**Background**

A university robotics laboratory studies two-legged walking and plays robot football indoors. It needs a small humanoid robot, without arms, that walks, finds a ball with a camera and kicks it. The students rewire and repair it themselves. Two are built a year.

**Goals**

- Steps of at least 25 mm, each in 4 s or less, each ending with both soles flat on the floor.
- For a kick, a foot reaches at least 60 mm ahead of the hips.
- The camera looks 50° to either side, 30° up and 50° down, and sees the ball that is about to be kicked.
- Body rates are measured in pitch and roll.
- A stop cuts power to the motors while the computer runs on.

**Constraints**

- At most 400 mm high with the camera in any position, 130 mm wide and 800 g, to suit the carrying case and the league.
- Power: the laboratory's 7.2 V, 2.2 Ah pack (68 × 38 × 21 mm, 100 g, 8 A, T plug), or a bench supply. The two must never be connected together.
- Computer links: 25-pin parallel and 9-pin serial sockets.
- Display: the laboratory's stock module, 84 × 70 mm, with holes 76 × 64 mm apart, plus four keys.
- Dry indoor floors. The robot will fall, and is caught by a hand line that must hold its weight. A tug of the same size on the bench lead must not reach its connection inside the robot.
- Bought parts and outside work: about 2,500 dollars a robot.
- The maker is a sheet-metal and electronics workshop. Its press brake bends to an inner radius of one sheet thickness. One technician assembles with hand tools, and there is no money for moulds or dies.

# The design

**What one step asks of the robot**

The worst regular load is standing on one leg. I budget 700 g, so one leg carries 7 N. The hand line and the tug on the bench lead are taken as 7 N too.

**Legs that end a step flat**

1. **Three joints in each leg.** A ball-bearing mini servo with its horn weighs about 28 g. Five joints a leg would add four of them, 110 g, and pass 800 g before any bracket is counted. They would also cost more. Two joints a leg, without a knee, would tilt the sole. A 25 mm step puts each straight 122 mm leg 5.9° off plumb, and a 65 mm foot then stands on its edge with a 6.7 mm gap. With hip and knee axes parallel, the shank stays upright and the sole flat. The ankle can then turn about a fore-and-aft axis and lean the body over one foot.

2. **Proportions.** Hip to knee is 49 mm, knee to ankle 47 mm, ankle to floor 26 mm. With one thigh 33° forward and the other 5° back, the step is 49 × (sin 33° + sin 5°) = 31 mm. The bent leg is then 7.7 mm shorter. Over 75 mm between the legs that is a lean of 5.9°, out of 25° at the ankle. At full ankle travel the shank still clears the foot plate by 2 mm.

3. **Hip servos back to back.** From case bottom to horn face a mini servo takes 36 mm. With 5 mm each side of the middle for leads, the thighs stand at 41 mm. The knee horn faces outward too. The leg's centre is at 37.5 mm, which leaves 35 mm between the feet. A wider stance would load the ankles more.

**Torque at each axis**

4. **Hobby servos drive the links directly.** They hold motor, gears and position loop at a price the budget bears. Their makers give only stall torque, so I take a third of it as continuous: 0.13 N·m for a mini, 0.087 N·m for a micro.

| Axis | Need | Servo stall |
|---|---|---|
| Ankle | 0.7 × 9.81 × 0.0375 = 0.26 N·m at the start of a lean | mini, 0.39 N·m |
| Knee | 0.64 kg above it × 9.81 × 0.013 m = 0.08 N·m | micro, 0.26 N·m |
| Hip | about 0.12 N·m peak, estimate | mini, 0.39 N·m |
| Tilt | 0.03 × 9.81 × 0.05 = 0.015 N·m | micro, 0.26 N·m |
| Pan | under 0.01 N·m, near-vertical axis | micro, 0.26 N·m |

The ankle can't hold 0.26 N·m for long. So the gait is slow, and the other foot pushes off. That should bring the peak to 0.14 to 0.19 N·m, still briefly over the continuous figure. The knee figure holds only while the trunk rocks to keep the weight within 13 mm of the knee axis.

5. **Each link hangs on one horn.** A second pivot opposite would relieve the servo, but adds a bearing and a bracket arm at every joint. I leave it out for cost and mass. To keep the overhang short, each leg servo stands behind its plate on 5 mm spacers with its top in a window. The horn face is then 8 mm from the plate, where lugs set directly against it would give 13 mm.

**Sheet metal for two robots a year**

6. **Laser-cut and folded aluminium 5052-H32.** Moulding needs tools. Milling the folded shapes from solid takes hours. A printed nylon plate of equal stiffness would be over three times as thick and widen the legs. Sheet of 2 mm serves pelvis, legs, feet and tail plate, and 1 mm the trunk frame. The weakest leg section is the shank beside its servo window, 5.7 mm of metal in all. A knee that stalls while the leg carries the robot, 19 mm ahead of the plate, puts (260 + 7 × 19) N·mm / 3.8 mm³ = 103 MPa there, against a yield of 193 MPa.

7. **Feet.** Each is 65 × 40 mm, with the upright for the ankle horn folded from its own heel. Under it lie 1 mm of rubber and, on the floor, 2 mm of sponge.

**The controller is the chest**

8. **The circuit board closes the trunk frame.** A separate 99 × 88 × 1 mm carrier plate would weigh 23 g and do nothing else. Four corner brackets join the board to pelvis and top plate, and a folded mast stands behind it. A rod through a 48 mm tube ties the lower brackets, so both take a sideways push. The display's 76 mm hole spacing and 84 mm length lead to the board's 88 mm height.

9. **Pack and gyroscopes.** The pack sits on the pelvis behind the mast, held by three hook-and-loop straps. Two single-axis gyroscopes, 27 mm cubes, are stacked above it on the mast, turned 90° to each other.

**A head that finds the ball**

10. **Pan and tilt.** No leg joint turns about a vertical axis, so a fixed camera would need the robot to shuffle round. The pan servo stands upside down on its horn, and the tilt servo is bonded to it. The camera bracket is 1.2 mm steel, three times as stiff as aluminium of that thickness. The top plate's slope takes 6° of the view down, so a servo travel that ended 55° below the head's level would leave 49°, 1° too little. The bracket's arm and its horn holes are therefore turned 3°, and the travel runs from 32° up to 58° down. At the lower end the lens passes the top plate's corner by 1.2 mm; 1° of play takes 0.9 mm of that, so this end must be set on each robot. The ribbon's end moves 2 mm for these 3°, out of 73 − 62 = 11 mm of slack.

**Power, and leads that get pulled**

11. **Two 5 V, 5 A converters.** With everything stalled, left leg and head draw 2.8 + 1.6 = 4.4 A; right leg and gyroscopes draw 2.9 A. From 7.2 V at an assumed 90% efficiency that is 5.6 A, plus 0.6 A for the controller. This is within the 7 A fuse and the 8 A pack. From a nearly empty pack, at about 6 V, it is 6.7 + 0.6 = 7.3 A, over the fuse: its rating must be settled before release. A switch that breaks before it makes selects pack or bench supply. A second one shuts off both converters only.

12. **Leads run outside, and several are tied to the tail plate.** Spare leg-lead length is coiled behind the pelvis. Two posts rise from the tail plate beside the gyroscopes, and the left one has a folded wing. The bench lead is tied to the wing, so a tug bends the tail plate. Even if the 5 mm strip beside the plate's window takes it alone, that is 7 N × 56 mm / 3.3 mm³ = 118 MPa.

**Making**

- Pelvis, mast, tail plate, brackets, shanks, feet: laser-cut, folded at an inner radius of one thickness, tumbled.
- Thighs, top plate: laser-cut flat, tumbled.
- Camera bracket: laser-cut steel, folded, blackened.
- Tie spacer: sawn from 6063 tube.
- Soles and pads: cut from sheet.
- Controller, servo and camera boards: FR4, made and soldered to our layouts.
- Bought: servos, horns, gyroscopes, lens, display, connectors, pack, fasteners.

**Assembly and service**

1. Press clinch nuts into mast and brackets. Screw the mast to the pelvis, then fit the hip servos.
2. Add the tail plate with its servo board, the top plate and the pan servo.
3. Build controller, brackets, tie rod and display on the bench. Slide this unit in from the front and screw it from below and above.
4. Fit thighs, shanks and feet to their horns in turn.
5. Fit pack, gyroscopes, tilt servo and camera.
6. Plug in the leads, run every joint through its range, then tie and tape.

With its straps open, the pack slides out to the left. A leg servo's nuts are reached from outside its plate.

**Check against the brief**

| Target | Verdict |
|---|---|
| Height 400 mm | met: about 360 mm standing straight, camera fully raised |
| Width 130 mm | met: 115 mm over the feet, about 125 mm with the camera turned fully to one side |
| Mass 800 g | about 700 g, estimate; to be weighed |
| Step 25 mm in 4 s, flat | 31 mm in 2.9 s by geometry and timing; balance to be tested |
| Foot 60 mm ahead | met: 49 sin 50° + 73 sin 45° = 89 mm; the kick itself to be tested |
| View 50° aside, 30° up, 50° down | met with the trunk upright: 60° aside, at least 34° up, 58 − 6 = 52° down |
| Sees the ball before kicking | to be tested; only with the trunk bowed |
| Pitch and roll rates | met: one gyroscope for each |
| Motor stop, separate supplies | met by the two switches in point 11 |
| Pack, display, keys, computer sockets | met: strapped pack with T plug, module on 76 × 64 mm holes, four keys, 25 and 9 pins |
| Hand line | met at rest: tied to the upper left bracket; 7 N × 12 mm on the mast's foot, 3.3 mm³, gives 26 MPa of 193; the jerk of a caught fall must still be worked out |
| Tug on the bench lead | strength met, at most 118 of 193 MPa in the tail plate; the tie's grip to be tested |
| 2,500 dollars | not costed; six leg joints, hobby servos, one-sided joints and folded sheet serve it; the parts list must be priced |
| Press brake, hand tools | bends met: inner radius of one thickness throughout; tool access to be tried |

Weak spots that stay open:

- The knee servo's plain bush carries an estimated 0.13 to 0.19 N·m sideways once the robot has leaned over one leg, and will wear first; its life must be worked out, or a ball-bearing servo fitted.
- The ankles briefly exceed their assumed continuous torque. Their root-mean-square torque over a step must be worked out; above 0.13 N·m they need stronger servos.
- Standing upright, the robot can't see a ball at its toes. Bowed 12°, with the lens 240 mm up and the camera 55° down, it should see the floor from about 58 mm ahead of them; the last 3° of tilt bring that to about 58 − 240 × tan 3° = 45 mm. If that fails in the test, it must bow further or get a wider lens.

design.py (build123d, millimetres) builds the pieces and their assembly, and ends with product, the parts list, where each made piece names the folder of its shop programs. Its other words: bodies: what moves as one, the first standing still; joins: how the copies of a body hold; joints: a tree, each at 0 in the pose drawn; after: joints that move first; cables: drawn only; order: each copy with the way it comes from, and how far; show: about six seconds of the product at work; in_place: wound, tied or threaded where it sits; yearly: how many are made in a year; spec: the ratings, loads, sizes and flows of such a product; drives: what moves each axis; balances: it walks, flies, swims or balances; harnesses: wires and cables with their ends, holds and runs, cut to length. Part 1 of 3:

FILE: design.py
"""Tao-Pie-Pie: an armless biped with six leg servos, a pan and tilt camera, and its controller as its chest.

The robot faces -x, so its left side is -y. In every link's frame x points back, y right and z up.
"""
import math
from types import SimpleNamespace

from build123d import *


LEFT, RIGHT = -1, 1
SIDES = (LEFT, RIGHT)
NAME = {LEFT: "left", RIGHT: "right"}
ON_FLOOR = (Align.CENTER, Align.CENTER, Align.MIN)
HANGING = (Align.CENTER, Align.CENTER, Align.MAX)

# Stock; every bend has an inner radius of one thickness
LEG_T, FRAME_T, HEAD_T, BOARD_T = 2, 1, 1.2, 1.6
TAPE_T, PAD_T, BATTERY_PAD_T = 0.3, 1, 2
M2_CLEAR, M25_CLEAR, M3_CLEAR = 2.2, 2.7, 3.4
CLINCH_HOLE = 4.2  # for an M2.5 self-clinching nut
PIN, PIN_HOLE, PIN_TAIL = 0.6, 1, 2.8  # of the parts that are soldered through a board
WIRE_PIN, WIRE_PIN_HOLE = 0.5, 0.8  # of those with round leads
CABLE_TIE_W, CABLE_TIE_T, CABLE_TIE_HEAD = 2.5, 1, (3.6, 5, 4.7)

ANKLE_Z, KNEE_Z, THIGH_L, DECK_Z = 26, 73, 49, 36
SHANK_L = KNEE_Z - ANKLE_Z
FOOT_L, FOOT_W, FOOT_GAP, TOE = 65, 40, 35, 18
LEG_Y = (FOOT_W + FOOT_GAP) / 2

SWING = {LEFT: -33, RIGHT: 5}
LEAN, PAN, TILT = 8, 18, 55
ROLL = math.degrees(math.atan(THIGH_L * (math.cos(math.radians(SWING[RIGHT])) - math.cos(math.radians(SWING[LEFT]))) / (2 * LEG_Y)))

# Ranges from the straight leg and the level gaze
HIP_RANGE, KNEE_RANGE, ANKLE_RANGE, PAN_RANGE, TILT_RANGE = (-45, 65), (-45, 45), (-25, 25), (-60, 60), (-32, 58)

# Servos: the lugs' upper face is z = 0, the output is the z axis, the long end lies at -x and the lead leaves at +x
MINI = SimpleNamespace(length=32.4, width=16.8, up=7, down=21, axis=9.5, lugs=44.4, lug_t=2.5, pitch=38.8, rows=(-4.3, 4.3), boss=13, boss_h=3,
                       step=5.5, label=(9.5, 6), horn=24, circle=16,
                       stall=0.39, speed=430, amps=1.0, sold="hobby servo Hobbico CS-35 mini, ball bearing, 4.8 V, 0.39 N m")
MICRO = SimpleNamespace(length=29.8, width=12, up=5.5, down=19.5, axis=9, lugs=40.4, lug_t=2, pitch=35.6, rows=(0,), boss=11.4, boss_h=4.5,
                        step=0, label=(6.5, 7.5), horn=18, circle=12,
                        stall=0.26, speed=545, amps=0.8, sold="hobby servo Hitec HS-81 micro, 4.8 V, 0.26 N m")
SPLINE_D, SPLINE_TEETH, SPLINE_TOP = 5.8, 24, 13.2  # Hitec 24-tooth spline
HORN_Z, HORN_T, HORN_PILOT, HUB_D, HUB_HOLE = 15, 2.5, 1.6, 7.6, 6
CENTRE_SCREW_D, CENTRE_SEAT = 2.5, 0.6
CASE_SCREW_IN, CASE_SCREW_SUNK, CASE_SCREW_L = 1.7, 1, 20
LEAD_UP, GROMMET_OUT = 3.5, 0.8
LUG_SPACER = 5

# Foot
SPONGE_T, RUBBER_T = 2, 1
SOLE_T = SPONGE_T + RUBBER_T
UPRIGHT_W, UPRIGHT_D = 18, 22

# Shank and thigh
SHANK_X, SHANK_W, SHANK_FOOT = 18, 23, 16.5
ARM_W, DISC_D = 16, 24
SPARE_CIRCLE = 16
SHOULDER_W, SHOULDER_DROP = 5, 5  # inboard of its shoulder the back plate is lower, for the thigh of a bent knee
THIGH_W, THIGH_TAIL = 19, 16.5
WINDOW_PLAY = 0.5
THIGH_TAPE_AT, THIGH_TAPE_W = 18, 9.5
ANKLE_TAPE_AT, ANKLE_TAPE_W = 10, 18

# Pelvis
PELVIS_W, CHEEK_W, CHEEK_DROP = 66, 26, 16.5
DECK_FRONT, DECK_BACK, DECK_W = -21, 26, PELVIS_W - 4 * LEG_T - 1
HIP_LUG_Y = PELVIS_W / 2 - LEG_T - LUG_SPACER
THIGH_Y = HIP_LUG_Y + HORN_Z
ARM_Y = THIGH_Y - LUG_SPACER + HORN_Z - LEG_Y
UPRIGHT_X = SHANK_X - LUG_SPACER + HORN_Z

# Controller; places on it are (to the robot's right, up) from its middle
CONTROLLER_W, CONTROLLER_H, CONTROLLER_X, CONTROLLER_LEAN = 99, 88, -21.5, 3
MOUNT_Y, MOUNT_Z, MOUNT_RISE = 32, 38, 9
MOUNTS = [(u, v) for u in (-MOUNT_Y, MOUNT_Y) for v in (-MOUNT_Z, MOUNT_Z)]
BRACKET_L, BRACKET_Y, BRACKET_FOOT, BRACKET_TAB, BRACKET_HOLE = 16, 24, 9.5, 8, (10, 18.5)
TIE_Z, TIE_L, TIE_D = 7, 58, 5
DISPLAY_W, DISPLAY_H, DISPLAY_GAP = 70, 84, 8
BEZEL, VIEW = (58, 80, 5), (44, 64)
DISPLAY_PINS, PIN_PITCH = 20, 2.54
DISPLAY_ROW = [(0, (k - (DISPLAY_PINS - 1) / 2) * PIN_PITCH) for k in range(DISPLAY_PINS)]
HEADER_BAR, HEADER_OUT, DISPLAY_SOCKET_H, DISPLAY_SOCKET_DEPTH = 2.54, 4, 5, 4.3  # the pins enter 3.5, and the standoffs seat first
KEY_PITCH, KEY_H = 12.7, 9.5
KEY_CAP, KEY_WAIST, KEY_WAIST_R = (8.5, 9.5, 2), 7.1, 10
KEYS = [(-43, KEY_PITCH * (k - 1.5)) for k in range(4)]
SWITCH_AT, FILM_CAP_AT, FUSE_AT = (-44, 29.6), (-45, -28.6), (-37, 30)
SWITCH_PINS = [(k * PIN_PITCH, 0) for k in (-1, 0, 1)]  # on, common, off
KEY_PINS, FILM_CAP_PINS, FUSE_PINS = [(0, PIN_PITCH), (0, -PIN_PITCH)], [(2.5, 0), (-2.5, 0)], [(0, -2.55), (0, 2.55)]
DSUB25 = SimpleNamespace(pins=25, flange=53, locks=47.04, shell=38.4, at=16.5)  # IEC 60807-3 shell size B
DSUB9 = SimpleNamespace(pins=9, flange=30.8, locks=24.99, shell=16.3, at=-27.5)  # IEC 60807-3 shell size E
DSUB_H, DSUB_DEPTH, DSUB_EAR, DSUB_RIVET = 12.5, 12.3, 2.5, 3
DSUB_LOCK_IN, DSUB_LOCK_HOLE = 9.12, 3.2  # the standard pattern's holes for board locks
CAMERA_PORT_AT = (-26.8, 20.5)  # its plug is pulled past the mast, and its solder joints lie beside the top key

# Mast, top plate, gyroscopes and battery
MAST_W, MAST_FOOT_X, MAST_LEAN, MAST_UPPER, MAST_TOP_X, MAST_FLANGE = 28, -1, 6, 50, 15.5, 9.5
MAST_SCREWS = [(x, y) for x in (5, 22.5) for y in (-9, 9)]
TOP_FRONT, TOP_BACK, TOP_CORNER = -24, 14, 7
TOP_SCREWS = [(10, -10), (10, 10)]
GYRO, GYRO_TOP, GYRO_GAP, GYRO_LABEL = 27, 7, 1, (22, 24)
GYRO_SOCKET_Y, GYRO_SOCKETS, GYRO_SOCKET_DEPTH, GYRO_PINS = -5, (5, 0), 13, 6  # three-pin servo sockets at 2.54 pitch
BATTERY, BATTERY_X = (21, 68, 38), 14
STRAP_Y, STRAP_W, STRAP_T = 21, 6, 0.8
END_STRAP_X, END_STRAP_W = 15.8, 5

# Servo board on its tail plate behind the battery
TAIL_X, TAIL_SPACER = 30, 3
SERVO_BOARD_W, SERVO_BOARD_H, SERVO_BOARD_Z = 62, 44, 50
SERVO_BOARD_HOLES = [(u, v) for u in (-27.5, 27.5) for v in (-9, 18)]
TAIL_H, TAIL_WINDOW = 35, (52, 19)  # the pins of both supply inlets end in the window

# Two posts rise from the tail plate and bear the trunk's wiring, 2.5 clear of the gyroscopes. The left one has a seat for the supply plug,
# and a wing that is folded forward inside the loom tape
POST_Y, POST_W, POST_TOP = 16, 8, {LEFT: 101, RIGHT: 97}
WING_Y, WING_Z, WING_H, WING_ROOT_Y, WING_FRONT, WING_SLOT_X = 35.5, 101, 9, 27.5, 8.5, 20
TIED_LEADS_X, TIED_LEADS_H = {"controller": 10.4, "pan": 13.7, "tilt": 17}, 2
BENCH_TIE_X, TIMER_TIE_Z, PLUG_TIE_Z = 24.5, 93, 94.2

# Head; the camera's frame has its origin on the board's front face, on the lens axis
TILT_X, TILT_Z = -2.5, FRAME_T + HORN_Z + MICRO.down + MICRO.width / 2
TILT_LUG_Y = MICRO.down - MICRO.width / 2
CAMERA_AT = (-44.5, 6, 32.5)
CAMERA_W, CAMERA_TOP, CAMERA_BOTTOM, CAMERA_SPACER = 32, 14, -19.5, 2
HOLDER_PITCH, HOLDER_BASE, HOLDER_H = 20, 6, 16  # S-mount holder, M12 x 0.5
HOLDER_W, HOLDER_TOP, HOLDER_BOTTOM, HOLDER_CHAMBER = 21, 8.5, -17.5, 15.2
LENS_D, LENS_FRONT, LOCK_RING_H = 12, 29, 2
RIBBON_HEADER, RIBBON_HEADER_AT = (23.5, 5.6, 6), 11.2  # its solder pads pass the holder by 0.6
RIBBON_PINS = [((k - 3.5) * PIN_PITCH, row * PIN_PITCH / 2) for k in range(8) for row in (-1, 1)]
CRYSTAL, CRYSTAL_RIM, CRYSTAL_AT, CRYSTAL_PITCH = (8, 3.3, 8.8), 0.5, (-12, -10), 3.8  # an HC-52/U can; it passes the tilt servo by 4.6
STRIP_W, STRIP_MID, STRIP_SLOPE, STRIP_DROP = 18, -4, 13, 4.5  # the slope sets the camera's angle on its horn, and with it TILT_RANGE
STRIP_TAIL, STRIP_TAB, STRIP_FLANGE, STRIP_ROOT = 22, 10, 11, 10
STRIP_END = 30  # so that it passes the upper gyroscope by 1.7 when the head looks right and up
BRIDGE_W, BRIDGE_MID = 8, -1
ARM_HORN_HOLES = [(9, 0), (20, 0)]

# Plugs and tapes of the wiring; a tape's sizes are those of its opening, then its width
T_PLUG, T_PLUG_HALF, T_PLUG_TAB, T_PLUG_BLADE, T_PLUG_Z = (7, 13), 8, 3.5, 7, 91.5
T_POLES = {"plus": 3, "minus": -2.5}  # across the plug
SLEEVE_T, SLEEVE_BORE, SLEEVE_NECK, SLEEVE_TAPER, SLEEVE_LAP = 0.4, 4.1, 2.4, 1, 4.5  # shrunk onto a soldered tab and its AWG18 wire
SLEEVE_TURN = T_PLUG_TAB + 0.5
TIMER_TAPE, TIMER_TAPE_Z, COIL_TAPE = (5.8, 11), 84, (9.4, 2, 14)
CHARGE_PLUG, CHARGE_MOUTH, BENCH_PLUG, BENCH_BOOT = (6.5, 4, 17), 7, (4, 8, 9), (9.5, 18)

# Nets on the plugs between the boards, from pin 1 on
CAMERA_NETS = [*(f"Y{k}" for k in range(8)), "GND", "PCLK", "HREF", "VSYNC", "SDA", "SCL", "CAM_RESET", "+5V"]
LOOM_NETS = {"J5": ["L_HIP", "L_KNEE", "L_ANKLE", "PAN"], "J6": ["R_HIP", "R_KNEE", "R_ANKLE", "TILT"], "J7": ["GYRO_PULSE", "PITCH_RATE", "ROLL_RATE"]}

# Three-pin sockets on the servo board, in a lower and an upper row: place, rail and signal
RAIL = {LEFT: "+5V_LEFT", RIGHT: "+5V_RIGHT"}
SOCKET_PITCH = 9.5
SOCKET_ROWS = {-19: ["L_ANKLE", "L_KNEE", "L_HIP", "R_HIP", "R_KNEE", "R_ANKLE"], 11.5: ["PAN", "TILT", "PITCH_RATE", "GYRO_PULSE", "GYRO_PULSE", "ROLL_RATE"]}
SOCKETS = {f"J{10 * row + k + 1}": (((k - 2.5) * SOCKET_PITCH, v), RAIL[LEFT if signal.startswith(("L_", "PAN", "TILT")) else RIGHT], signal)
           for row, (v, signals) in enumerate(SOCKET_ROWS.items(), 1) for k, signal in enumerate(signals)}


def frame(origin, x, z):
    return Plane(origin, x, z).location


def at(place, *point):
    """A point of a frame in the product's coordinates."""
    return list((place * Pos(*point)).position)


def way(place, *direction):
    """A direction of a frame in the product's coordinates."""
    return list((Vector(at(place, *direction)) - place.position).normalized())


# Frames of the links: the trunk's origin is the middle of the hip axis, a shank's its knee, a foot's the floor under the knee
HIPS = (Pos(0, LEG_Y, ANKLE_Z) * Rot(ROLL, 0, 0) * Pos(0, 0, SHANK_L) * Rot(0, SWING[RIGHT], 0)
        * Pos(0, -LEG_Y, THIGH_L) * Rot(0, -SWING[RIGHT], 0))
TRUNK = HIPS * Rot(0, LEAN, 0)
THIGH = {s: HIPS * Rot(0, SWING[s], 0) for s in SIDES}
SHANK = {s: THIGH[s] * Pos(0, s * LEG_Y, -THIGH_L) * Rot(0, -SWING[s], 0) for s in SIDES}
FOOT = {s: SHANK[s] * Pos(0, 0, -SHANK_L) * Rot(-ROLL, 0, 0) * Pos(0, 0, -ANKLE_Z) for s in SIDES}
HALF_CHEST = MOUNT_RISE + MOUNT_Z
CHEST_FOOT = TRUNK * Pos(CONTROLLER_X, 0, DECK_Z)
CHEST = CHEST_FOOT * Rot(0, CONTROLLER_LEAN, 0) * Pos(0, 0, HALF_CHEST)
NECK = CHEST * Pos(0, 0, HALF_CHEST) * Rot(0, CONTROLLER_LEAN, 0)
MAST_TOP = (TRUNK.inverse() * NECK * Pos(MAST_TOP_X, 0, -FRAME_T / 2)).position
MAST = TRUNK * Pos(MAST_TOP) * Rot(0, -MAST_LEAN, 0)
HEAD = NECK * Rot(0, 0, -PAN)
CAMERA = HEAD * Pos(*CAMERA_AT) * Rot(0, -TILT, 0)
TILT_ARM = HEAD * Pos(TILT_X, TILT_LUG_Y, TILT_Z) * Rot(0, -STRIP_SLOPE, 0)

# Frames of the boards and units
REARWARD = frame((0, 0, 0), (0, 1, 0), (1, 0, 0))
FLIP = Rot(0, 180, 0)
CONTROLLER = CHEST * Pos(-BOARD_T, 0, 0) * REARWARD
DISPLAY = CONTROLLER * FLIP * Pos(0, 0, DISPLAY_GAP + BOARD_T)
SERVO_BOARD = TRUNK * Pos(TAIL_X + LEG_T + TAIL_SPACER, 0, SERVO_BOARD_Z) * REARWARD
CAMERA_BOARD = CAMERA * REARWARD
GYROS = [MAST * Pos(FRAME_T / 2 + PAD_T + GYRO / 2, 0, GYRO_TOP - GYRO / 2 - k * (GYRO + GYRO_GAP)) for k in (0, 1)]
GYRO_UNITS = [GYROS[0], GYROS[1] * Rot(0, 0, 90)]
PACK = TRUNK * Pos(BATTERY_X, 0, DECK_Z + FRAME_T + BATTERY_PAD_T + BATTERY[2] / 2)
T_PLUGS = TRUNK * Pos(TAIL_X - T_PLUG[0] / 2, -POST_Y - T_PLUG[1] / 2, T_PLUG_Z)
SUPPLY_TABS, BATTERY_TABS = ({pole: half * Pos(0, y, T_PLUG_HALF) for pole, y in T_POLES.items()} for half in (T_PLUGS, T_PLUGS * FLIP))
WING = TRUNK * Pos(0, -WING_Y, WING_Z)
TIMER_BAND = TRUNK * Pos(TAIL_X + LEG_T + TIMER_TAPE[0] / 2, POST_Y + POST_W / 2, TIMER_TAPE_Z)
COILS = {LEFT: TRUNK * Pos(57, -8, -7) * Rot(0, 130, 0), RIGHT: TRUNK * Pos(59, 2, 5) * Rot(0, 5, 0)}
CHARGE_END = TRUNK * Pos(15, -38, 18) * Rot(0, -12, 0)
BENCH_END = TRUNK * Pos(18, -46, 55) * Rot(0, 122, 0)


def servo(size, fixed, moving, seat):
    """Where a servo's case stands on one link and its horn on the next."""
    return SimpleNamespace(size=size, case=fixed * seat, horn=moving * seat)


DOWN = (0, 0, -1)
HIP = {s: servo(MINI, TRUNK, THIGH[s], frame((0, s * HIP_LUG_Y, 0), DOWN, (0, s, 0))) for s in SIDES}
KNEE = {s: servo(MICRO, SHANK[s] * Rot(0, SWING[s], 0), SHANK[s] * Rot(0, 90, 0), frame((0, s * (ARM_Y - HORN_Z), 0), DOWN, (0, s, 0))) for s in SIDES}
ANKLE = {s: servo(MINI, SHANK[s] * Pos(0, 0, -SHANK_L), FOOT[s] * Pos(0, 0, ANKLE_Z), frame((SHANK_X - LUG_SPACER, 0, 0), DOWN, (1, 0, 0))) for s in SIDES}
PAN_SERVO = servo(MICRO, HEAD, NECK, frame((0, 0, FRAME_T + HORN_Z), (1, 0, 0), DOWN))
TILT_SERVO = servo(MICRO, TILT_ARM * Rot(0, STRIP_SLOPE, 0), TILT_ARM, frame((0, 0, 0), (1, 0, 0), (0, 1, 0)))
MINIS = [*HIP.values(), *ANKLE.values()]
MICROS = [*KNEE.values(), PAN_SERVO, TILT_SERVO]
SERVOS = MINIS + MICROS
LEG_SERVOS, HEAD_SERVOS = SERVOS[:6], SERVOS[6:]


# Patterns and sketches that several pieces share

def case_middle(size):
    return size.axis - size.length / 2


def lug_holes(size):
    return [(case_middle(size) + end * size.pitch / 2, y) for end in (-1, 1) for y in size.rows]


def case_screws(size):
    return [(case_middle(size) + a * (size.length / 2 - CASE_SCREW_IN), b * (size.width / 2 - CASE_SCREW_IN)) for a in (-1, 1) for b in (-1, 1)]


def horn_holes(size):
    return [(size.circle / 2 * math.cos(math.radians(a)), size.circle / 2 * math.sin(math.radians(a))) for a in (60, 180, 300)]


def servo_window(size):
    """The window for a servo's top, and its lug holes."""
    with BuildSketch() as window:
        with Locations((case_middle(size), 0)):
            RectangleRounded(size.length + WINDOW_PLAY, size.width + WINDOW_PLAY, 1)
        with Locations(*lug_holes(size)):
            Circle(M2_CLEAR / 2)
    return window.sketch


def horn_pattern(size):
    """Three holes for a horn's screws, round one that leaves its centre screw free."""
    with BuildSketch() as pattern:
        Circle(size.circle / 4)
        with Locations(*horn_holes(size)):
            Circle(M2_CLEAR / 2)
    return pattern.sketch


def folded(middle, thickness):
    """The section of a sheet whose middle runs through these points, with a bend at each corner."""
    points = [Vector(p) for p in middle]
    runs = [(b - a).normalized() for a, b in zip(points, points[1:])]
    normals = [Vector(-r.Y, r.X) for r in runs]
    mitres = [normals[0], *((a + b) / (1 + a.dot(b)) for a, b in zip(normals, normals[1:])), normals[-1]]
    left, right = ([p + m * side * thickness / 2 for p, m in zip(points, mitres)] for side in (1, -1))
    with BuildSketch() as section:
        Polygon(*right, *reversed(left), align=None)
        for k in range(1, len(runs)):
            inner, outer = (left, right) if runs[k - 1].cross(runs[k]).Z > 0 else (right, left)
            fillet(section.vertices().sort_by_distance(inner[k])[0], thickness)
            fillet(section.vertices().sort_by_distance(outer[k])[0], 2 * thickness)
    return section.sketch


def band(corners, thickness):
    """The section of a tape that is wound round these corners."""
    with BuildSketch() as ring:
        Polygon(*corners, align=None)
        offset(amount=thickness)
        Polygon(*corners, align=None, mode=Mode.SUBTRACT)
    return ring.sketch


# Legs

def foot_outline():
    with BuildSketch() as outline:
        with Locations((FOOT_L / 2 - TOE, 0)):
            RectangleRounded(FOOT_L, FOOT_W, 1)
    return outline.sketch


def make_foot():
    """The upright is a tongue cut out of the heel and folded up."""
    root, rise = UPRIGHT_X - LEG_T, SOLE_T + 2 * LEG_T
    flat_centre = root + math.pi / 2 * 1.38 * LEG_T + ANKLE_Z - rise
    with BuildPart() as foot:
        with BuildSketch(Plane.XY.offset(SOLE_T)):
            add(foot_outline())
            with Locations((root, 0)):
                Rectangle(FOOT_L, UPRIGHT_W + 2 * LEG_T, align=(Align.MIN, Align.CENTER), mode=Mode.SUBTRACT)
                with GridLocations(0, UPRIGHT_W + LEG_T, 1, 2):
                    SlotOverall(2 * LEG_T, LEG_T, mode=Mode.SUBTRACT)  # bend reliefs
            with Locations((flat_centre, 0)):
                Circle(UPRIGHT_D / 2 + LEG_T, mode=Mode.SUBTRACT)
        extrude(amount=LEG_T)
        corner = (UPRIGHT_X + LEG_T / 2, SOLE_T + LEG_T / 2)
        extrude(Plane.XZ * folded([(root - 1, corner[1]), corner, (corner[0], rise + 1)], LEG_T), UPRIGHT_W / 2, both=True)
        horn_face = Plane((UPRIGHT_X, 0, ANKLE_Z), DOWN, (1, 0, 0))
        with BuildSketch(horn_face):
            Circle(UPRIGHT_D / 2)
            Rectangle(ANKLE_Z - rise, UPRIGHT_W, align=(Align.MIN, Align.CENTER))
            add(horn_pattern(MINI), mode=Mode.SUBTRACT)
        extrude(amount=LEG_T)
    return foot.part


def make_sole_rubber():
    with BuildPart() as sole:
        extrude(foot_outline(), RUBBER_T)
    return sole.part


def make_sole_sponge():
    with BuildPart() as sole:
        extrude(foot_outline(), SPONGE_T)
    return sole.part


def shank(side):
    """A back plate round the ankle servo, with an arm folded forward to the knee horn."""
    top = ARM_W / 2 - SHOULDER_DROP
    with BuildPart() as part:
        with BuildSketch(Plane.YZ.offset(SHANK_X)) as back:
            with Locations((0, top)):
                Rectangle(SHANK_W, top + SHANK_L + SHANK_FOOT, align=(Align.CENTER, Align.MAX))
            fillet(back.vertices(), 3)
            with Locations((side * (SHANK_W - SHOULDER_W) / 2, 0)):
                Rectangle(SHOULDER_W, ARM_W)
            fillet(back.vertices().sort_by_distance((side * (SHANK_W / 2 - SHOULDER_W), top))[0], 1)
        extrude(amount=LEG_T)
        corner = (SHANK_X + LEG_T / 2, side * (ARM_Y + LEG_T / 2))
        extrude(folded([(corner[0], side * (SHANK_W / 2 - 1)), corner, (0, corner[1])], LEG_T), ARM_W / 2, both=True)
        horn_face = Plane((0, side * ARM_Y, 0), (-1, 0, 0), (0, side, 0))
        with BuildSketch(horn_face):
            Circle(DISC_D / 2)
        extrude(amount=LEG_T)
        with BuildSketch(horn_face):
            add(horn_pattern(MICRO))
            with PolarLocations(SPARE_CIRCLE / 2, 3):
                Circle(M2_CLEAR / 2)
        extrude(amount=LEG_T, mode=Mode.SUBTRACT)
        extrude(Plane((SHANK_X, 0, -SHANK_L), DOWN, (1, 0, 0)) * servo_window(MINI), LEG_T, mode=Mode.SUBTRACT)
    return part.part


def make_left_shank():
    return shank(LEFT)


def make_right_shank():
    return shank(RIGHT)


def make_thigh():
    with BuildPart() as thigh:
        with BuildSketch() as outline:
            Rectangle(THIGH_L + THIGH_TAIL, THIGH_W, align=(Align.MIN, Align.CENTER))
            fillet(outline.vertices().group_by(Axis.X)[-1], 8)
            Circle(DISC_D / 2)
            add(horn_pattern(MINI), mode=Mode.SUBTRACT)
            with Locations((THIGH_L, 0)):
                add(servo_window(MICRO), mode=Mode.SUBTRACT)
        extrude(amount=LEG_T)
    return thigh.part


# Trunk frame

def make_pelvis():
    """An inverted U: the deck carries the trunk, each cheek a hip servo."""
    y, z = (PELVIS_W - LEG_T) / 2, DECK_Z - LEG_T / 2
    with BuildPart() as pelvis:
        extrude(Plane.YZ * folded([(-y, -CHEEK_DROP), (-y, z), (y, z), (y, -CHEEK_DROP)], LEG_T), CHEEK_W / 2, both=True)
        fillet(pelvis.edges().filter_by(Axis.Y).group_by(Axis.Z)[0], 3)
        with BuildSketch(Plane.XY.offset(DECK_Z)):
            with Locations(((DECK_FRONT + DECK_BACK) / 2, 0)):
                RectangleRounded(DECK_BACK - DECK_FRONT, DECK_W, 2)
        extrude(amount=-LEG_T)
        with BuildSketch(Plane.XY.offset(DECK_Z)):
            with Locations(*MAST_SCREWS, *[(CONTROLLER_X + BRACKET_HOLE[0], s * BRACKET_HOLE[1]) for s in SIDES]):
                Circle(M25_CLEAR / 2)
            with Locations(*[(BATTERY_X - BATTERY[0] / 2 - LEG_T / 2, s * STRAP_Y) for s in SIDES]):
                SlotOverall(STRAP_W + LEG_T, LEG_T, rotation=90)
        extrude(amount=-LEG_T, mode=Mode.SUBTRACT)
        extrude(Plane((0, 0, 0), DOWN, (0, 1, 0)) * servo_window(MINI), PELVIS_W / 2, both=True, mode=Mode.SUBTRACT)
    return pelvis.part


def board_bracket(side):
    """A corner piece: its foot lies on the deck or under the top plate, its tab behind the controller."""
    leaning = Plane.XY.rotated((0, CONTROLLER_LEAN, 0))
    y, top = side * (BRACKET_Y + FRAME_T / 2), MOUNT_RISE + BRACKET_TAB / 2
    front = [leaning.from_local_coords((2.5 * FRAME_T, 0, z)) for z in (3, top)]
    with BuildPart() as bracket:
        with BuildSketch(Plane.XZ.offset(-y)) as web:
            Polygon((front[0].X, 2.5), (BRACKET_L, 2.5), (BRACKET_L, top - 2), (front[1].X + 1, front[1].Z - 0.05), (front[1].X, front[1].Z), align=None)
            fillet(web.vertices().group_by(Axis.X)[-1].sort_by(Axis.Y)[-1], 3)
        extrude(amount=FRAME_T / 2, both=True)
        foot = folded([(side * (BRACKET_Y - BRACKET_FOOT), FRAME_T / 2), (y, FRAME_T / 2), (y, 2.5)], FRAME_T)
        extrude(Plane.YZ.offset(front[0].X) * foot, BRACKET_L - front[0].X)
        tab = folded([(2.5 * FRAME_T + 0.1, y), (FRAME_T / 2, y), (FRAME_T / 2, side * (MOUNT_Y + 3.5))], FRAME_T)
        extrude(leaning.offset(MOUNT_RISE) * tab, BRACKET_TAB / 2, both=True)
        with Locations((BRACKET_HOLE[0], side * BRACKET_HOLE[1], 0)):
            Hole(CLINCH_HOLE / 2)
        with Locations(leaning.location * Pos(0, side * MOUNT_Y, MOUNT_RISE) * REARWARD):
            Hole(M25_CLEAR / 2)
        with Locations(Location((BRACKET_HOLE[0], y, TIE_Z), (90, 0, 0))):
            Hole(M3_CLEAR / 2)
    return bracket.part


def make_left_board_bracket():
    return board_bracket(LEFT)


def make_right_board_bracket():
    return board_bracket(RIGHT)


def make_tie_spacer():
    """A rod through it draws the lower brackets' webs against its ends, so that both take a sideways push on the chest."""
    with BuildPart() as spacer:
        Cylinder(TIE_D / 2, 2 * BRACKET_Y)
        Hole(M3_CLEAR / 2)
    return spacer.part


def make_mast():
    """The spine: its foot lies under the battery, its back carries the gyroscopes, its flange the top plate."""
    neck = TRUNK.inverse() * NECK
    waist = (TRUNK.inverse() * MAST * Pos(0, 0, -MAST_UPPER)).position
    tip = (neck * Pos(MAST_TOP_X - MAST_FLANGE, 0, -FRAME_T / 2)).position
    z = DECK_Z + FRAME_T / 2
    with BuildPart() as mast:
        middle = [(DECK_BACK, z), (MAST_FOOT_X, z), *((p.X, p.Z) for p in (waist, MAST_TOP, tip))]
        extrude(Plane.XZ * folded(middle, FRAME_T), MAST_W / 2, both=True)
        with Locations(*[Pos(x, y, z) for x, y in MAST_SCREWS[:2]], *[neck * Pos(x, y, 0) for x, y in TOP_SCREWS]):
            Cylinder(CLINCH_HOLE / 2, 4 * FRAME_T, mode=Mode.SUBTRACT)
        with Locations(*[(x, y, z) for x, y in MAST_SCREWS[2:]]):
            Cylinder(M25_CLEAR / 2, 4 * FRAME_T, mode=Mode.SUBTRACT)
    return mast.part


def make_top_plate():
    with BuildPart() as plate:
        with BuildSketch() as outline:
            half = [(TOP_FRONT, CONTROLLER_W / 2), (TOP_CORNER, CONTROLLER_W / 2), (TOP_BACK, BRACKET_Y + 2)]
            Polygon(*[(x, -y) for x, y in half], *reversed(half), align=None)
            fillet(outline.vertices(), 2)
            add(horn_pattern(MICRO), mode=Mode.SUBTRACT)
            with Locations(*TOP_SCREWS, *[(BRACKET_HOLE[0], s * BRACKET_HOLE[1]) for s in SIDES]):
                Circle(M25_CLEAR / 2, mode=Mode.SUBTRACT)
        extrude(amount=FRAME_T)
    return plate.part


def tie_slot():
    with BuildSketch() as slot:
        with Locations((WING_SLOT_X, 0)):
            RectangleRounded(CABLE_TIE_T + 1, CABLE_TIE_W + 1, 0.4)
    return slot.sketch


def make_tail_plate():
    """Hangs under the deck's rear edge and stands behind the battery; it takes the push and pull of the plugs, and any tug on the trunk's wiring."""
    x, z, top = TAIL_X + LEG_T / 2, DECK_Z - LEG_T - LEG_T / 2, SERVO_BOARD_Z + SERVO_BOARD_H / 2
    seat_y, seat_z, fold, low, high = POST_Y + T_PLUG[1], T_PLUG_Z + 0.5, WING_Y - 1.5 * LEG_T, WING_Z - WING_H / 2, WING_Z + WING_H / 2
    left = [(POST_Y, top), (POST_Y, POST_TOP[LEFT]), (WING_ROOT_Y, POST_TOP[LEFT]), (WING_ROOT_Y, high), (fold, high), (fold, low),
            (seat_y, low), (seat_y, seat_z), (POST_Y + POST_W, seat_z), (POST_Y + POST_W, top)]
    with BuildPart() as plate:
        extrude(Plane.XZ * folded([(MAST_SCREWS[-1][0] - 4, z), (x, z), (x, DECK_Z + 3)], LEG_T), MAST_W / 2, both=True)
        with BuildSketch(Plane.YZ.offset(TAIL_X)) as back:
            with Locations((0, top - TAIL_H / 2)):
                RectangleRounded(SERVO_BOARD_W, TAIL_H, 3)
                RectangleRounded(*TAIL_WINDOW, 3, mode=Mode.SUBTRACT)
            Polygon(*[(-y, height) for y, height in left], align=None)
            with Locations((POST_Y, top)):
                Rectangle(POST_W, POST_TOP[RIGHT] - top, align=(Align.MIN, Align.MIN))
            fillet([v for v in back.vertices() if abs(v.Y - top) < 0.1 and abs(v.X) < WING_ROOT_Y], 3)
            fillet([v for v in back.vertices() if v.Y > T_PLUG_Z and v.X > 1 - fold], 1)
            with Locations(*[(u, SERVO_BOARD_Z + v) for u, v in SERVO_BOARD_HOLES]):
                Circle(M25_CLEAR / 2, mode=Mode.SUBTRACT)
        extrude(amount=LEG_T)
        extrude(Plane.XY.offset(WING_Z) * folded([(x, 1 - fold), (x, -WING_Y), (WING_FRONT, -WING_Y)], LEG_T), WING_H / 2, both=True)
        fillet(plate.edges().filter_by(Axis.Y).group_by(Axis.X)[0], 1)
        extrude(Plane.XZ.offset(WING_Y) * Pos(0, WING_Z) * tie_slot(), LEG_T, both=True, mode=Mode.SUBTRACT)
        with Locations(*[(*p, z) for p in MAST_SCREWS[2:]]):
            Hole(M25_CLEAR / 2)
    return plate.part


def make_gyro_pad():
    with BuildPart() as pad:
        with BuildSketch():
            RectangleRounded(GYRO - 2, GYRO - 10, 1)
        extrude(amount=PAD_T)
    return pad.part


def make_battery_pad():
    with BuildPart() as pad:
        with BuildSketch():
            RectangleRounded(10, MAST_W, 1)
        extrude(amount=BATTERY_PAD_T)
    return pad.part


# Head

def make_camera_bracket():
    """A steel strip: an arm on the tilt horn, a bridge behind the camera board, and a cheek that guards the board's edge."""
    x, low = BOARD_T + CAMERA_SPACER + HEAD_T / 2, STRIP_MID - STRIP_W / 2
    near, far = -CAMERA_W / 2 - 3, TILT_LUG_Y + HORN_Z + HEAD_T / 2 - CAMERA_AT[1]
    horn_face = Plane(CAMERA.inverse() * TILT_SERVO.horn * Pos(0, 0, HORN_Z))
    root = [horn_face.to_local_coords(Vector(x + 3, 0, z)) for z in (low + STRIP_ROOT, low)]
    upper, lower = STRIP_DROP - STRIP_W / 2, STRIP_DROP + STRIP_W / 2
    with BuildPart() as bracket:
        extrude(Plane.XY.offset(low) * folded([(x - STRIP_FLANGE, near), (x, near), (x, near + 4.6)], HEAD_T), STRIP_W)
        fillet(bracket.edges().filter_by(Axis.Y).group_by(Axis.X)[0], 2)
        with BuildSketch(Plane.XZ.offset(-near)):
            with Locations((x - 6, low + STRIP_W)):
                SlotOverall(12, 4.4, rotation=90)
        extrude(amount=HEAD_T, both=True, mode=Mode.SUBTRACT)
        with BuildSketch(Plane.YZ.offset(x)):  # the bridge passes between header and crystal
            top, bottom = BRIDGE_MID + BRIDGE_W / 2, BRIDGE_MID - BRIDGE_W / 2
            Polygon((near + 2, top), (near + 2, bottom), (far - 14, bottom), (far - 8, low), (far - 3, low), (far - 3, low + STRIP_ROOT), (far - 9, top), align=None)
            with GridLocations(HOLDER_PITCH, 0, 2, 1):
                Circle(M2_CLEAR / 2, mode=Mode.SUBTRACT)
        extrude(amount=HEAD_T / 2, both=True)
        extrude(Plane.XY.offset(low) * folded([(x, far - 4), (x, far), (x + 3, far)], HEAD_T), STRIP_ROOT)
        with BuildSketch(horn_face):
            Polygon((root[0].X, root[0].Y), (-HUB_D, upper), (STRIP_TAIL, upper), (STRIP_TAIL + 2, STRIP_DROP - STRIP_TAB / 2),
                    (STRIP_TAIL + 2, STRIP_DROP + STRIP_TAB / 2), (STRIP_TAIL, lower), (-HUB_D, lower), (root[1].X, root[1].Y), align=None)
            with Locations((STRIP_END - STRIP_TAB, STRIP_DROP)):
                RectangleRounded(2 * STRIP_TAB, STRIP_TAB, 1.5)
            Circle(HUB_HOLE / 2, mode=Mode.SUBTRACT)
            with Locations(*ARM_HORN_HOLES):
                Circle(M2_CLEAR / 2, mode=Mode.SUBTRACT)
        extrude(amount=HEAD_T)
    return bracket.part


def make_camera_board():
    with BuildPart() as board:
        with BuildSketch():
            with Locations((0, (CAMERA_TOP + CAMERA_BOTTOM) / 2)):
                Rectangle(CAMERA_W, CAMERA_TOP - CAMERA_BOTTOM)
            with GridLocations(HOLDER_PITCH, 0, 2, 1):
                Circle(M2_CLEAR / 2, mode=Mode.SUBTRACT)
            with Locations(*[(u, RIBBON_HEADER_AT + v) for u, v in RIBBON_PINS]):
                Circle(PIN_HOLE / 2, mode=Mode.SUBTRACT)
            with Locations(CRYSTAL_AT):
                with GridLocations(0, CRYSTAL_PITCH, 1, 2):
                    Circle(WIRE_PIN_HOLE / 2, mode=Mode.SUBTRACT)
        extrude(amount=BOARD_T)
    return board.part


def make_crystal():
    """The sensor's clock: an upright can, welded to its base round a rim."""
    length, width, height = CRYSTAL
    with BuildPart() as crystal:
        with BuildSketch():
            SlotOverall(length, width, rotation=90)
        extrude(amount=height)
        fillet(crystal.edges().group_by(Axis.Z)[-1], 0.3)
        with BuildSketch():
            SlotOverall(length + 2 * CRYSTAL_RIM, width + 2 * CRYSTAL_RIM, rotation=90)
        extrude(amount=CRYSTAL_RIM)
        with GridLocations(0, CRYSTAL_PITCH, 1, 2):
            Cylinder(WIRE_PIN / 2, PIN_TAIL, align=HANGING)
    return crystal.part


def make_ribbon_header():
    """Pressed onto the ribbon and soldered into the camera board."""
    with BuildPart() as header:
        Box(*RIBBON_HEADER, align=ON_FLOOR)
        chamfer(header.edges().group_by(Axis.Z)[-1], 0.4)
        with Locations((0, 0, RIBBON_HEADER[2] / 2)):
            with GridLocations(RIBBON_HEADER[0], 3, 2, 2):
                Box(1.2, 0.5, RIBBON_HEADER[2], mode=Mode.SUBTRACT)  # beside the cover's latches
        with Locations((0, 0, RIBBON_HEADER[2])):
            with GridLocations(PIN_PITCH / 2, RIBBON_HEADER[1], len(RIBBON_PINS), 2):
                Box(0.6, 0.6, 2, align=HANGING, mode=Mode.SUBTRACT)  # between the cover's ribs
        with Locations(*RIBBON_PINS):
            Box(PIN, PIN, PIN_TAIL, align=HANGING)
    return header.part


def make_lens_holder():
    with BuildPart() as holder:
        with BuildSketch():
            with Locations((0, (HOLDER_TOP + HOLDER_BOTTOM) / 2)):
                RectangleRounded(HOLDER_W, HOLDER_TOP - HOLDER_BOTTOM, 1)
            SlotOverall(HOLDER_PITCH + 5, 5)
        extrude(amount=HOLDER_BASE)
        Cylinder(LENS_D / 2 + 1, HOLDER_H, align=ON_FLOOR)
        Hole(LENS_D / 2)
        Box(HOLDER_CHAMBER, HOLDER_CHAMBER, 3.5, align=ON_FLOOR, mode=Mode.SUBTRACT)  # the sensor's chamber
        with GridLocations(HOLDER_PITCH, 0, 2, 1):
            Hole(1)
    return holder.part


def make_lens():
    """The front face is z = 0."""
    with BuildPart() as lens:
        Cylinder(7, 4.5, align=HANGING)
        chamfer(lens.edges().filter_by(GeomType.CIRCLE), 0.3)
        Cylinder(LENS_D / 2, 18, align=HANGING)
        Cone(3.5, 5.8, 1.5, align=HANGING, mode=Mode.SUBTRACT)
        with Locations((0, 0, -1.5)):
            Cylinder(4.5, 1.5, align=HANGING, mode=Mode.SUBTRACT)  # the front element's seat
    return lens.part


def make_lens_lock_ring():
    """Keeps the focus."""
    with BuildPart() as ring:
        Cylinder(LENS_D / 2 + 1.2, LOCK_RING_H, align=ON_FLOOR)
        chamfer(ring.edges().filter_by(GeomType.CIRCLE), 0.2)
        Hole(LENS_D / 2)
    return ring.part


def make_lens_glass():
    with BuildPart() as glass:
        with BuildSketch(Plane.XZ):
            with BuildLine():
                Polyline((0, -0.7), (0, -3), (4.5, -3), (4.5, -1.5), (3.5, -1.5))
                RadiusArc((0, -0.7), (3.5, -1.5), 8.1)
            make_face()
        revolve()
    return glass.part


# Boards and the units on them

def make_controller_board():
    with BuildPart() as board:
        Box(CONTROLLER_W, CONTROLLER_H, BOARD_T, align=ON_FLOOR)
        with Locations(*MOUNTS):
            Hole(M25_CLEAR / 2)
        with Locations(*[(CONTROLLER_W / 2 - DSUB_LOCK_IN, size.at + s * size.locks / 2) for size in (DSUB25, DSUB9) for s in SIDES]):
            Hole(DSUB_LOCK_HOLE / 2)
        with Locations(SWITCH_AT):
            with Locations(*SWITCH_PINS):
                Hole(PIN_HOLE / 2)
        for places, pins, d in (([(MOUNT_Y, 0)], DISPLAY_ROW, PIN_HOLE), (KEYS, KEY_PINS, PIN_HOLE),
                                ([FILM_CAP_AT], FILM_CAP_PINS, WIRE_PIN_HOLE), ([FUSE_AT], FUSE_PINS, WIRE_PIN_HOLE)):
            with Locations(*places):
                with Locations(*pins):
                    Hole(d / 2)
    return board.part


def make_servo_board():
    with BuildPart() as board:
        Box(SERVO_BOARD_W, SERVO_BOARD_H, BOARD_T, align=ON_FLOOR)
        with Locations(*SERVO_BOARD_HOLES):
            Hole(M25_CLEAR / 2)
    return board.part


def make_display_board():
    """The front face is z = 0."""
    with BuildPart() as board:
        Box(DISPLAY_W, DISPLAY_H, BOARD_T, align=HANGING)
        with Locations(*MOUNTS):
            Hole(M25_CLEAR / 2)
        with Locations((-MOUNT_Y, 0)):
            with Locations(*DISPLAY_ROW):
                Hole(PIN_HOLE / 2)
    return board.part


def make_display_bezel():
    with BuildPart() as bezel:
        Box(*BEZEL, align=ON_FLOOR)
        fillet(bezel.edges().group_by(Axis.Z)[-1], 0.6)
        Box(BEZEL[0] - 1, BEZEL[1] - 1, BEZEL[2] - 0.5, align=ON_FLOOR, mode=Mode.SUBTRACT)
        with BuildSketch():
            RectangleRounded(*VIEW, 1)
        extrude(amount=BEZEL[2], mode=Mode.SUBTRACT)
        with BuildSketch(Plane.XY.offset(BEZEL[2])):  # stiffening beads
            with GridLocations((BEZEL[0] + VIEW[0]) / 2, 0, 2, 1):
                SlotOverall(VIEW[1] + 6, 1.5, rotation=90)
        extrude(amount=-0.25, mode=Mode.SUBTRACT)
    return bezel.part


def make_display_glass():
    with BuildPart() as glass:
        Box(BEZEL[0] - 1, BEZEL[1] - 1, BEZEL[2] - 0.5, align=ON_FLOOR)
    return glass.part


def make_display_header():
    """Its bar stands on the display's back at z = 0; the tails are soldered on the display's front."""
    with BuildPart() as header:
        Box(PIN_PITCH, DISPLAY_PINS * PIN_PITCH, HEADER_BAR, align=ON_FLOOR)
        with GridLocations(PIN_PITCH, PIN_PITCH, 2, DISPLAY_PINS - 1):
            Box(0.5, 0.3, HEADER_BAR, align=ON_FLOOR, mode=Mode.SUBTRACT)
        with Locations(*[(u, v, -PIN_TAIL) for u, v in DISPLAY_ROW]):
            Box(PIN, PIN, PIN_TAIL + HEADER_BAR + HEADER_OUT, align=ON_FLOOR)
        chamfer(header.edges().group_by(Axis.Z)[-1], 0.15)
    return header.part


def make_display_socket():
    """It stands on the controller's front at z = 0; the tails are soldered on the controller's back. Its spring contacts close on the header's pins."""
    with BuildPart() as strip:
        Box(PIN_PITCH, DISPLAY_PINS * PIN_PITCH, DISPLAY_SOCKET_H, align=ON_FLOOR)
        with Locations(*[(u, v, DISPLAY_SOCKET_H) for u, v in DISPLAY_ROW]):
            Box(PIN, PIN, DISPLAY_SOCKET_DEPTH, align=HANGING, mode=Mode.SUBTRACT)
        chamfer([edge for mouth in strip.faces().sort_by(Axis.Z)[-1].inner_wires() for edge in mouth.edges()], 0.5)
        with Locations(*DISPLAY_ROW):
            Box(PIN / 2, PIN, PIN_TAIL, align=HANGING)
    return strip.part


def make_key_switch():
    with BuildPart() as key:
        Box(KEY_PITCH - 0.1, KEY_PITCH - 0.1, KEY_H, align=ON_FLOOR)
        with Locations((0, 0, 2)):
            with GridLocations(KEY_PITCH, 0, 2, 1):
                Box(1, 5, 1.6, mode=Mode.SUBTRACT)  # latch windows
        with Locations(*KEY_PINS):
            Box(PIN, PIN, PIN_TAIL, align=HANGING)
    return key.part


def make_key_cap():
    with BuildPart() as cap:
        with BuildSketch():
            Rectangle(*KEY_CAP[:2])
            with GridLocations(KEY_WAIST + 2 * KEY_WAIST_R, 0, 2, 1):
                Circle(KEY_WAIST_R, mode=Mode.SUBTRACT)
        extrude(amount=KEY_CAP[2])
        chamfer(cap.edges().group_by(Axis.Z)[-1], 0.4)
    return cap.part


def make_power_switch():
    with BuildPart() as switch:
        Box(10, 7, 7, align=ON_FLOOR)
        fillet(switch.edges().filter_by(Axis.Z), 0.5)
        with Locations(*SWITCH_PINS):
            Box(PIN, PIN, PIN_TAIL, align=HANGING)
    return switch.part


def make_power_switch_lever():
    with BuildPart() as lever:
        Box(10, 6, 0.6, align=ON_FLOOR)
        with Locations((1.5, 0, 0)):
            Box(3, 3.5, 4.5, align=ON_FLOOR)
    return lever.part


def make_film_capacitor():
    with BuildPart() as capacitor:
        Box(7.2, 5, 5, align=ON_FLOOR)
        fillet(capacitor.edges().group_by(Axis.Z)[-1], 0.6)
        with Locations(*FILM_CAP_PINS):
            Cylinder(WIRE_PIN / 2, PIN_TAIL, align=HANGING)
    return capacitor.part


def make_resettable_fuse():
    with BuildPart() as fuse:
        with Locations(Location((0, 0, 8), (0, 90, 0))):
            Cylinder(4.2, 3)
        fillet(fuse.edges().filter_by(GeomType.CIRCLE), 1.2)
        with Locations(*FUSE_PINS):
            Cylinder(0.4, 7, align=ON_FLOOR)
            Cone(1, 0.4, 1, align=ON_FLOOR)
            Cylinder(WIRE_PIN / 2, PIN_TAIL, align=HANGING)
    return fuse.part


def d_shape(width, height):
    with BuildSketch() as outline:
        Trapezoid(width + 0.7, height, 80, rotation=180)
        fillet(outline.vertices(), height / 3.5)
    return outline.sketch


DSUB_FACE = Plane((0, 0, DSUB_H / 2), (0, -1, 0), (-1, 0, 0))


def dsub_body(size):
    """The insulator stands on z = 0 and its mouth faces -x. A forked lock under each foot is soldered into the board and takes the plug's force."""
    with BuildPart() as body:
        Box(DSUB_DEPTH, size.flange, DSUB_H, align=(Align.MIN, Align.CENTER, Align.MIN))
        with Locations(*[(DSUB_EAR, s * size.flange / 2, DSUB_EAR) for s in SIDES]):
            Box(DSUB_DEPTH, size.flange - size.shell, DSUB_H, align=(Align.MIN, Align.CENTER, Align.MIN), mode=Mode.SUBTRACT)
        extrude(DSUB_FACE * d_shape(size.shell - 0.8, 7.1), 6.2)
        with BuildSketch(DSUB_FACE.offset(6.2)):
            for row, count in ((1.42, size.pins // 2 + 1), (-1.42, size.pins // 2)):
                with Locations((0, row)):
                    with GridLocations(2.77, 0, count, 1):
                        Circle(0.55)
        extrude(amount=-5, mode=Mode.SUBTRACT)
        with BuildSketch(DSUB_FACE):
            with GridLocations(size.locks, 0, 2, 1):
                Circle(DSUB_RIVET / 2)
        extrude(amount=-DSUB_EAR, mode=Mode.SUBTRACT)
        with BuildSketch():
            with Locations(*[(DSUB_LOCK_IN, s * size.locks / 2) for s in SIDES]):
                Circle(DSUB_LOCK_HOLE / 2 - 0.1)
                Rectangle(DSUB_LOCK_HOLE, 1, mode=Mode.SUBTRACT)
        extrude(amount=-PIN_TAIL)
    return body.part


def dsub_shell(size):
    with BuildPart() as shell:
        with BuildSketch(DSUB_FACE):
            RectangleRounded(size.flange, DSUB_H, 1)
        extrude(amount=0.8)
        extrude(DSUB_FACE * d_shape(size.shell, 7.9), 6)
        extrude(DSUB_FACE * d_shape(size.shell - 0.8, 7.1), 6, mode=Mode.SUBTRACT)
        with BuildSketch(DSUB_FACE.offset(0.8)):  # 4-40 screw locks
            with GridLocations(size.locks, 0, 2, 1):
                RegularPolygon(2.4, 6, major_radius=False, rotation=30)
                Circle(1.2, mode=Mode.SUBTRACT)
        extrude(amount=4.8)
        for start, d, length in ((0, DSUB_RIVET, DSUB_EAR), (DSUB_EAR, DSUB_RIVET + 1.5, 0.6)):  # riveted over behind the insulator's ears
            with BuildSketch(DSUB_FACE.offset(-start)):
                with GridLocations(size.locks, 0, 2, 1):
                    Circle(d / 2)
            extrude(amount=-length)
    return shell.part


def make_parallel_socket():
    return dsub_body(DSUB25)


def make_parallel_shell():
    return dsub_shell(DSUB25)

def make_serial_socket():
    return dsub_body(DSUB9)


def make_serial_shell():
    return dsub_shell(DSUB9)


def make_gyroscope():
    """Its sockets, trimmers and lamp face +x."""
    panel = Plane.YZ.offset(GYRO / 2)
    with BuildPart() as gyro:
        Box(GYRO, GYRO, GYRO)
        fillet(gyro.edges(), 1)
        with BuildSketch(panel.offset(-2.5)):  # the lid's seam
            Rectangle(GYRO + 1, GYRO + 1)
            RectangleRounded(GYRO - 0.6, GYRO - 0.6, 0.7, mode=Mode.SUBTRACT)
        extrude(amount=0.3, mode=Mode.SUBTRACT)
        with BuildSketch(Plane.XZ.offset(GYRO / 2)):  # the label's recess
            with Locations((-1, 0)):
                RectangleRounded(*GYRO_LABEL, 0.8)
        extrude(amount=-0.2, mode=Mode.SUBTRACT)
        with BuildSketch(panel):
            with Locations(*[(GYRO_SOCKET_Y, z) for z in GYRO_SOCKETS]):
                Rectangle(8.4, 3.2)
        extrude(amount=-GYRO_SOCKET_DEPTH, mode=Mode.SUBTRACT)
        with BuildSketch(panel):  # gain and neutral trimmers
            with Locations((-5, -7), (5, -7)):
                Circle(2.2)
                Circle(1.7, mode=Mode.SUBTRACT)
                Rectangle(3.6, 0.6)
        extrude(amount=-1, mode=Mode.SUBTRACT)
    return gyro.part


def make_gyroscope_lamp():
    with BuildPart() as lamp:
        Cylinder(1.5, 3.5, align=ON_FLOOR)
        fillet(lamp.edges().sort_by(Axis.Z)[-1], 1.3)
    return lamp.part


def battery_section():
    with BuildSketch() as section:
        RectangleRounded(BATTERY[0], BATTERY[2], 9.5)
    return section.sketch


def make_battery():
    with BuildPart() as battery:
        extrude(Plane.XZ * battery_section(), BATTERY[1] / 2, both=True)
        fillet(battery.faces().filter_by(Axis.Y).edges(), 1.5)
    return battery.part


def make_battery_strap():
    """Goes over the battery, down through a slot and round the deck's rear edge."""
    half, deck, rear = BATTERY[0] / 2, -BATTERY[2] / 2 - BATTERY_PAD_T - FRAME_T, DECK_BACK - BATTERY_X
    with BuildSketch() as inside:
        add(battery_section())
        Polygon((-half, 0), (-half, deck - LEG_T), (rear, deck - LEG_T), (rear, deck), (half, 0), align=None)
    with BuildPart() as strap:
        with BuildSketch(Plane.XZ):
            add(inside.sketch)
            offset(amount=STRAP_T)
            add(inside.sketch, mode=Mode.SUBTRACT)
        extrude(amount=STRAP_W / 2, both=True)
    return strap.part


def make_end_strap():
    """Goes over both ends of the battery and under the deck; it hooks onto the other two straps where it crosses them."""
    top, deck, cross = BATTERY[2] / 2, -BATTERY[2] / 2 - BATTERY_PAD_T - FRAME_T - LEG_T, STRAP_Y + STRAP_W / 2
    half = [(cross, deck - STRAP_T), (DECK_W / 2, deck), (BATTERY[1] / 2, 0.5 - top), (BATTERY[1] / 2, top - 0.8), (BATTERY[1] / 2 - 0.8, top), (cross, top + STRAP_T)]
    with BuildPart() as strap:
        extrude(Plane.YZ * band([*half, *[(-y, z) for y, z in reversed(half)]], STRAP_T), END_STRAP_W / 2, both=True)
    return strap.part


# Servos

def servo_case(size):
    middle, far = (case_middle(size), 0), size.axis - size.length
    with BuildPart() as case:
        with BuildSketch(Plane.XY.offset(-size.down)):
            with Locations(middle):
                RectangleRounded(size.length, size.width, 1)
        extrude(amount=size.down + size.up)
        chamfer(case.edges().group_by(Axis.Z)[-1], 0.4)
        for z in (-size.lug_t - 2, LEAD_UP + 1.5 - size.down):  # seams between top, middle and bottom
            with BuildSketch(Plane.XY.offset(z)):
                with Locations(middle):
                    Rectangle(size.length + 1, size.width + 1)
                    RectangleRounded(size.length - 0.5, size.width - 0.5, 0.8, mode=Mode.SUBTRACT)
            extrude(amount=0.25, mode=Mode.SUBTRACT)
        with BuildSketch():
            with Locations(middle):
                RectangleRounded(size.lugs, size.width - 1, 1.5)
            with Locations(*lug_holes(size)):
                Circle(M2_CLEAR / 2, mode=Mode.SUBTRACT)
        extrude(amount=-size.lug_t)
        with Locations((0, 0, size.up)):
            Cylinder(size.boss / 2, size.boss_h, align=ON_FLOOR)
            with Locations((-size.boss / 2 - 0.5, 0)):
                Cylinder(3.2, size.boss_h - 1, align=ON_FLOOR)  # over the third gear's pin
            with Locations((far + size.label[0], 0)):
                Box(size.label[1], size.width - 3.5, 0.4, mode=Mode.SUBTRACT)  # the label's recess
            Cylinder(SPLINE_D / 2 + 0.05, size.boss_h, align=ON_FLOOR, mode=Mode.SUBTRACT)
        if size.step:
            with BuildSketch(Plane.XY.offset(size.up)):  # the top steps down over the motor, round the first gear
                with Locations((far, 0)):
                    Rectangle(2 * size.step, size.width)
                with Locations((far + size.step + 3, 0)):
                    Circle(5, mode=Mode.SUBTRACT)
            extrude(amount=-0.8, mode=Mode.SUBTRACT)
        with BuildSketch(Plane.YZ.offset(size.axis)):  # the lead's grommet
            with Locations((0, LEAD_UP - size.down)):
                RectangleRounded(5, 2.6, 0.8)
        extrude(amount=GROMMET_OUT)
        with Locations(*[(x, y, -size.down) for x, y in case_screws(size)]):
            Cylinder(1.4, CASE_SCREW_SUNK, align=ON_FLOOR, mode=Mode.SUBTRACT)
            Cylinder(0.7, CASE_SCREW_SUNK + CASE_SCREW_L, align=ON_FLOOR, mode=Mode.SUBTRACT)
    return case.part


def spline():
    with BuildSketch() as teeth:
        turns = [k * math.pi / SPLINE_TEETH for k in range(2 * SPLINE_TEETH)]
        Polygon(*[((SPLINE_D / 2 - 0.05 - 0.25 * (k % 2)) * math.cos(a), (SPLINE_D / 2 - 0.05 - 0.25 * (k % 2)) * math.sin(a)) for k, a in enumerate(turns)], align=None)
    return teeth.sketch


def servo_output(size):
    with BuildPart() as output:
        with Locations((0, 0, size.up)):
            Cylinder(SPLINE_D / 2, size.boss_h + 0.3, align=ON_FLOOR)
        extrude(Plane.XY.offset(size.up) * spline(), SPLINE_TOP - size.up)
        with Locations((0, 0, SPLINE_TOP)):
            Hole(CENTRE_SCREW_D / 2, 5.5)
    return output.part


def servo_horn(size, arm=False):
    """A disc, or one arm, on a splined hub. The link's screws cut their own thread in its holes; the spare holes are left off"""
    hub = size.up + size.boss_h + 0.3
    with BuildPart() as horn:
        with BuildSketch(Plane.XY.offset(HORN_Z)):
            if arm:
                SlotCenterPoint((ARM_HORN_HOLES[-1][0] / 2, 0), ARM_HORN_HOLES[-1], 6)
            else:
                Circle(size.horn / 2)
        extrude(amount=-HORN_T)
        chamfer(horn.faces().filter_by(Axis.Z).edges(), 0.3)
        with Locations((0, 0, HORN_Z)):
            Cylinder(HUB_D / 2, HORN_Z - hub, align=HANGING)
            CounterBoreHole(M25_CLEAR / 2, 2.5, CENTRE_SEAT)
            with Locations(*(ARM_HORN_HOLES if arm else horn_holes(size))):
                Hole(HORN_PILOT / 2)
        extrude(Plane.XY.offset(hub) * spline(), SPLINE_TOP - hub, mode=Mode.SUBTRACT)
    return horn.part


def make_mini_servo():
    return servo_case(MINI)


def make_mini_output():
    return servo_output(MINI)


def make_large_horn():
    return servo_horn(MINI)


def make_micro_servo():
    return servo_case(MICRO)


def make_micro_output():
    return servo_output(MICRO)


def make_small_horn():
    return servo_horn(MICRO)


def make_arm_horn():
    return servo_horn(MICRO, arm=True)


# Tapes and ties

def make_thigh_tape():
    """Round the thigh plate, with the knee's and the ankle's lead at its rear inner edge."""
    half = THIGH_W / 2
    with BuildPart() as tape:
        extrude(Plane.YZ * band([(-half, 0), (half - 4.5, -2.8), (half, -2.8), (half, LEG_T), (-half, LEG_T)], TAPE_T), THIGH_TAPE_W / 2, both=True)
    return tape.part


def make_ankle_tape():
    """Round the ankle servo, its lead and the shank's back plate, in the servo's frame."""
    half = [(MINI.width / 2, -MINI.down), (MINI.width / 2 + 1.8, 8 - MINI.down), (SHANK_W / 2, LUG_SPACER), (SHANK_W / 2, MINI.up)]
    with BuildPart() as tape:
        extrude(Plane.YZ.offset(-ANKLE_TAPE_AT) * band([*half, *[(-y, z) for y, z in reversed(half)]], TAPE_T), ANKLE_TAPE_W / 2, both=True)
        Cylinder(MINI.boss / 2 + 0.3, HORN_Z, align=ON_FLOOR, mode=Mode.SUBTRACT)
        with Locations((-MINI.boss / 2 - 0.5, 0)):
            Cylinder(3.5, HORN_Z, align=ON_FLOOR, mode=Mode.SUBTRACT)
    return tape.part


def make_loom_tape():
    """Wound round the tail plate's wing, so that the leads tied there lie on no cut edge. It is pierced at the wing's slot."""
    with BuildPart() as tape:
        with BuildSketch(Plane.YZ.offset(WING_FRONT)):
            RectangleRounded(LEG_T + 2 * TAPE_T, WING_H + 2 * TAPE_T, TAPE_T)
            Rectangle(LEG_T, WING_H, mode=Mode.SUBTRACT)
        extrude(amount=TAIL_X - LEG_T - WING_FRONT)
        extrude(Plane.XZ * tie_slot(), LEG_T, both=True, mode=Mode.SUBTRACT)
    return tape.part


def make_timer_tape():
    """Wound round the timer loom and the tail plate's right post together."""
    r, half = TIMER_TAPE[0] / 2, POST_W / 2
    side = [(r, r / 2), (r / 2, r), (-r, half), (-r - LEG_T, half)]
    with BuildPart() as tape:
        extrude(band([*side, *[(x, -y) for x, y in reversed(side)]], TAPE_T), TIMER_TAPE[1] / 2, both=True)
    return tape.part


def cable_tie(corners, head):
    """Drawn tight round these corners, with its tail cut off. Its head stands on the strap at a place whose x points outward."""
    with BuildPart() as tie:
        with Locations(head):
            Box(*CABLE_TIE_HEAD, align=(Align.MIN, Align.CENTER, Align.CENTER))
        fillet(tie.edges(), 0.4)
        with Locations(head * Pos(CABLE_TIE_HEAD[0], 0)):
            Box(CABLE_TIE_T, 2 * CABLE_TIE_T, CABLE_TIE_W + 0.6, mode=Mode.SUBTRACT)  # the ratchet's mouth
        extrude(band(corners, CABLE_TIE_T), CABLE_TIE_W / 2, both=True)
    return tie.part


def make_lead_tie():
    """Through the wing's slot and round its tip: it presses the pan, tilt and controller leads against the wing's inner face."""
    face, rear = LEG_T / 2 + TAPE_T, WING_SLOT_X - (CABLE_TIE_T + 1) / 2
    over = face + TIED_LEADS_H
    return cable_tie([(WING_FRONT, -face), (rear, -face), (rear, face), (rear - 0.5, over), (WING_FRONT + 0.5, over), (WING_FRONT, face)],
                     Location((rear - 3.5, over), 90))
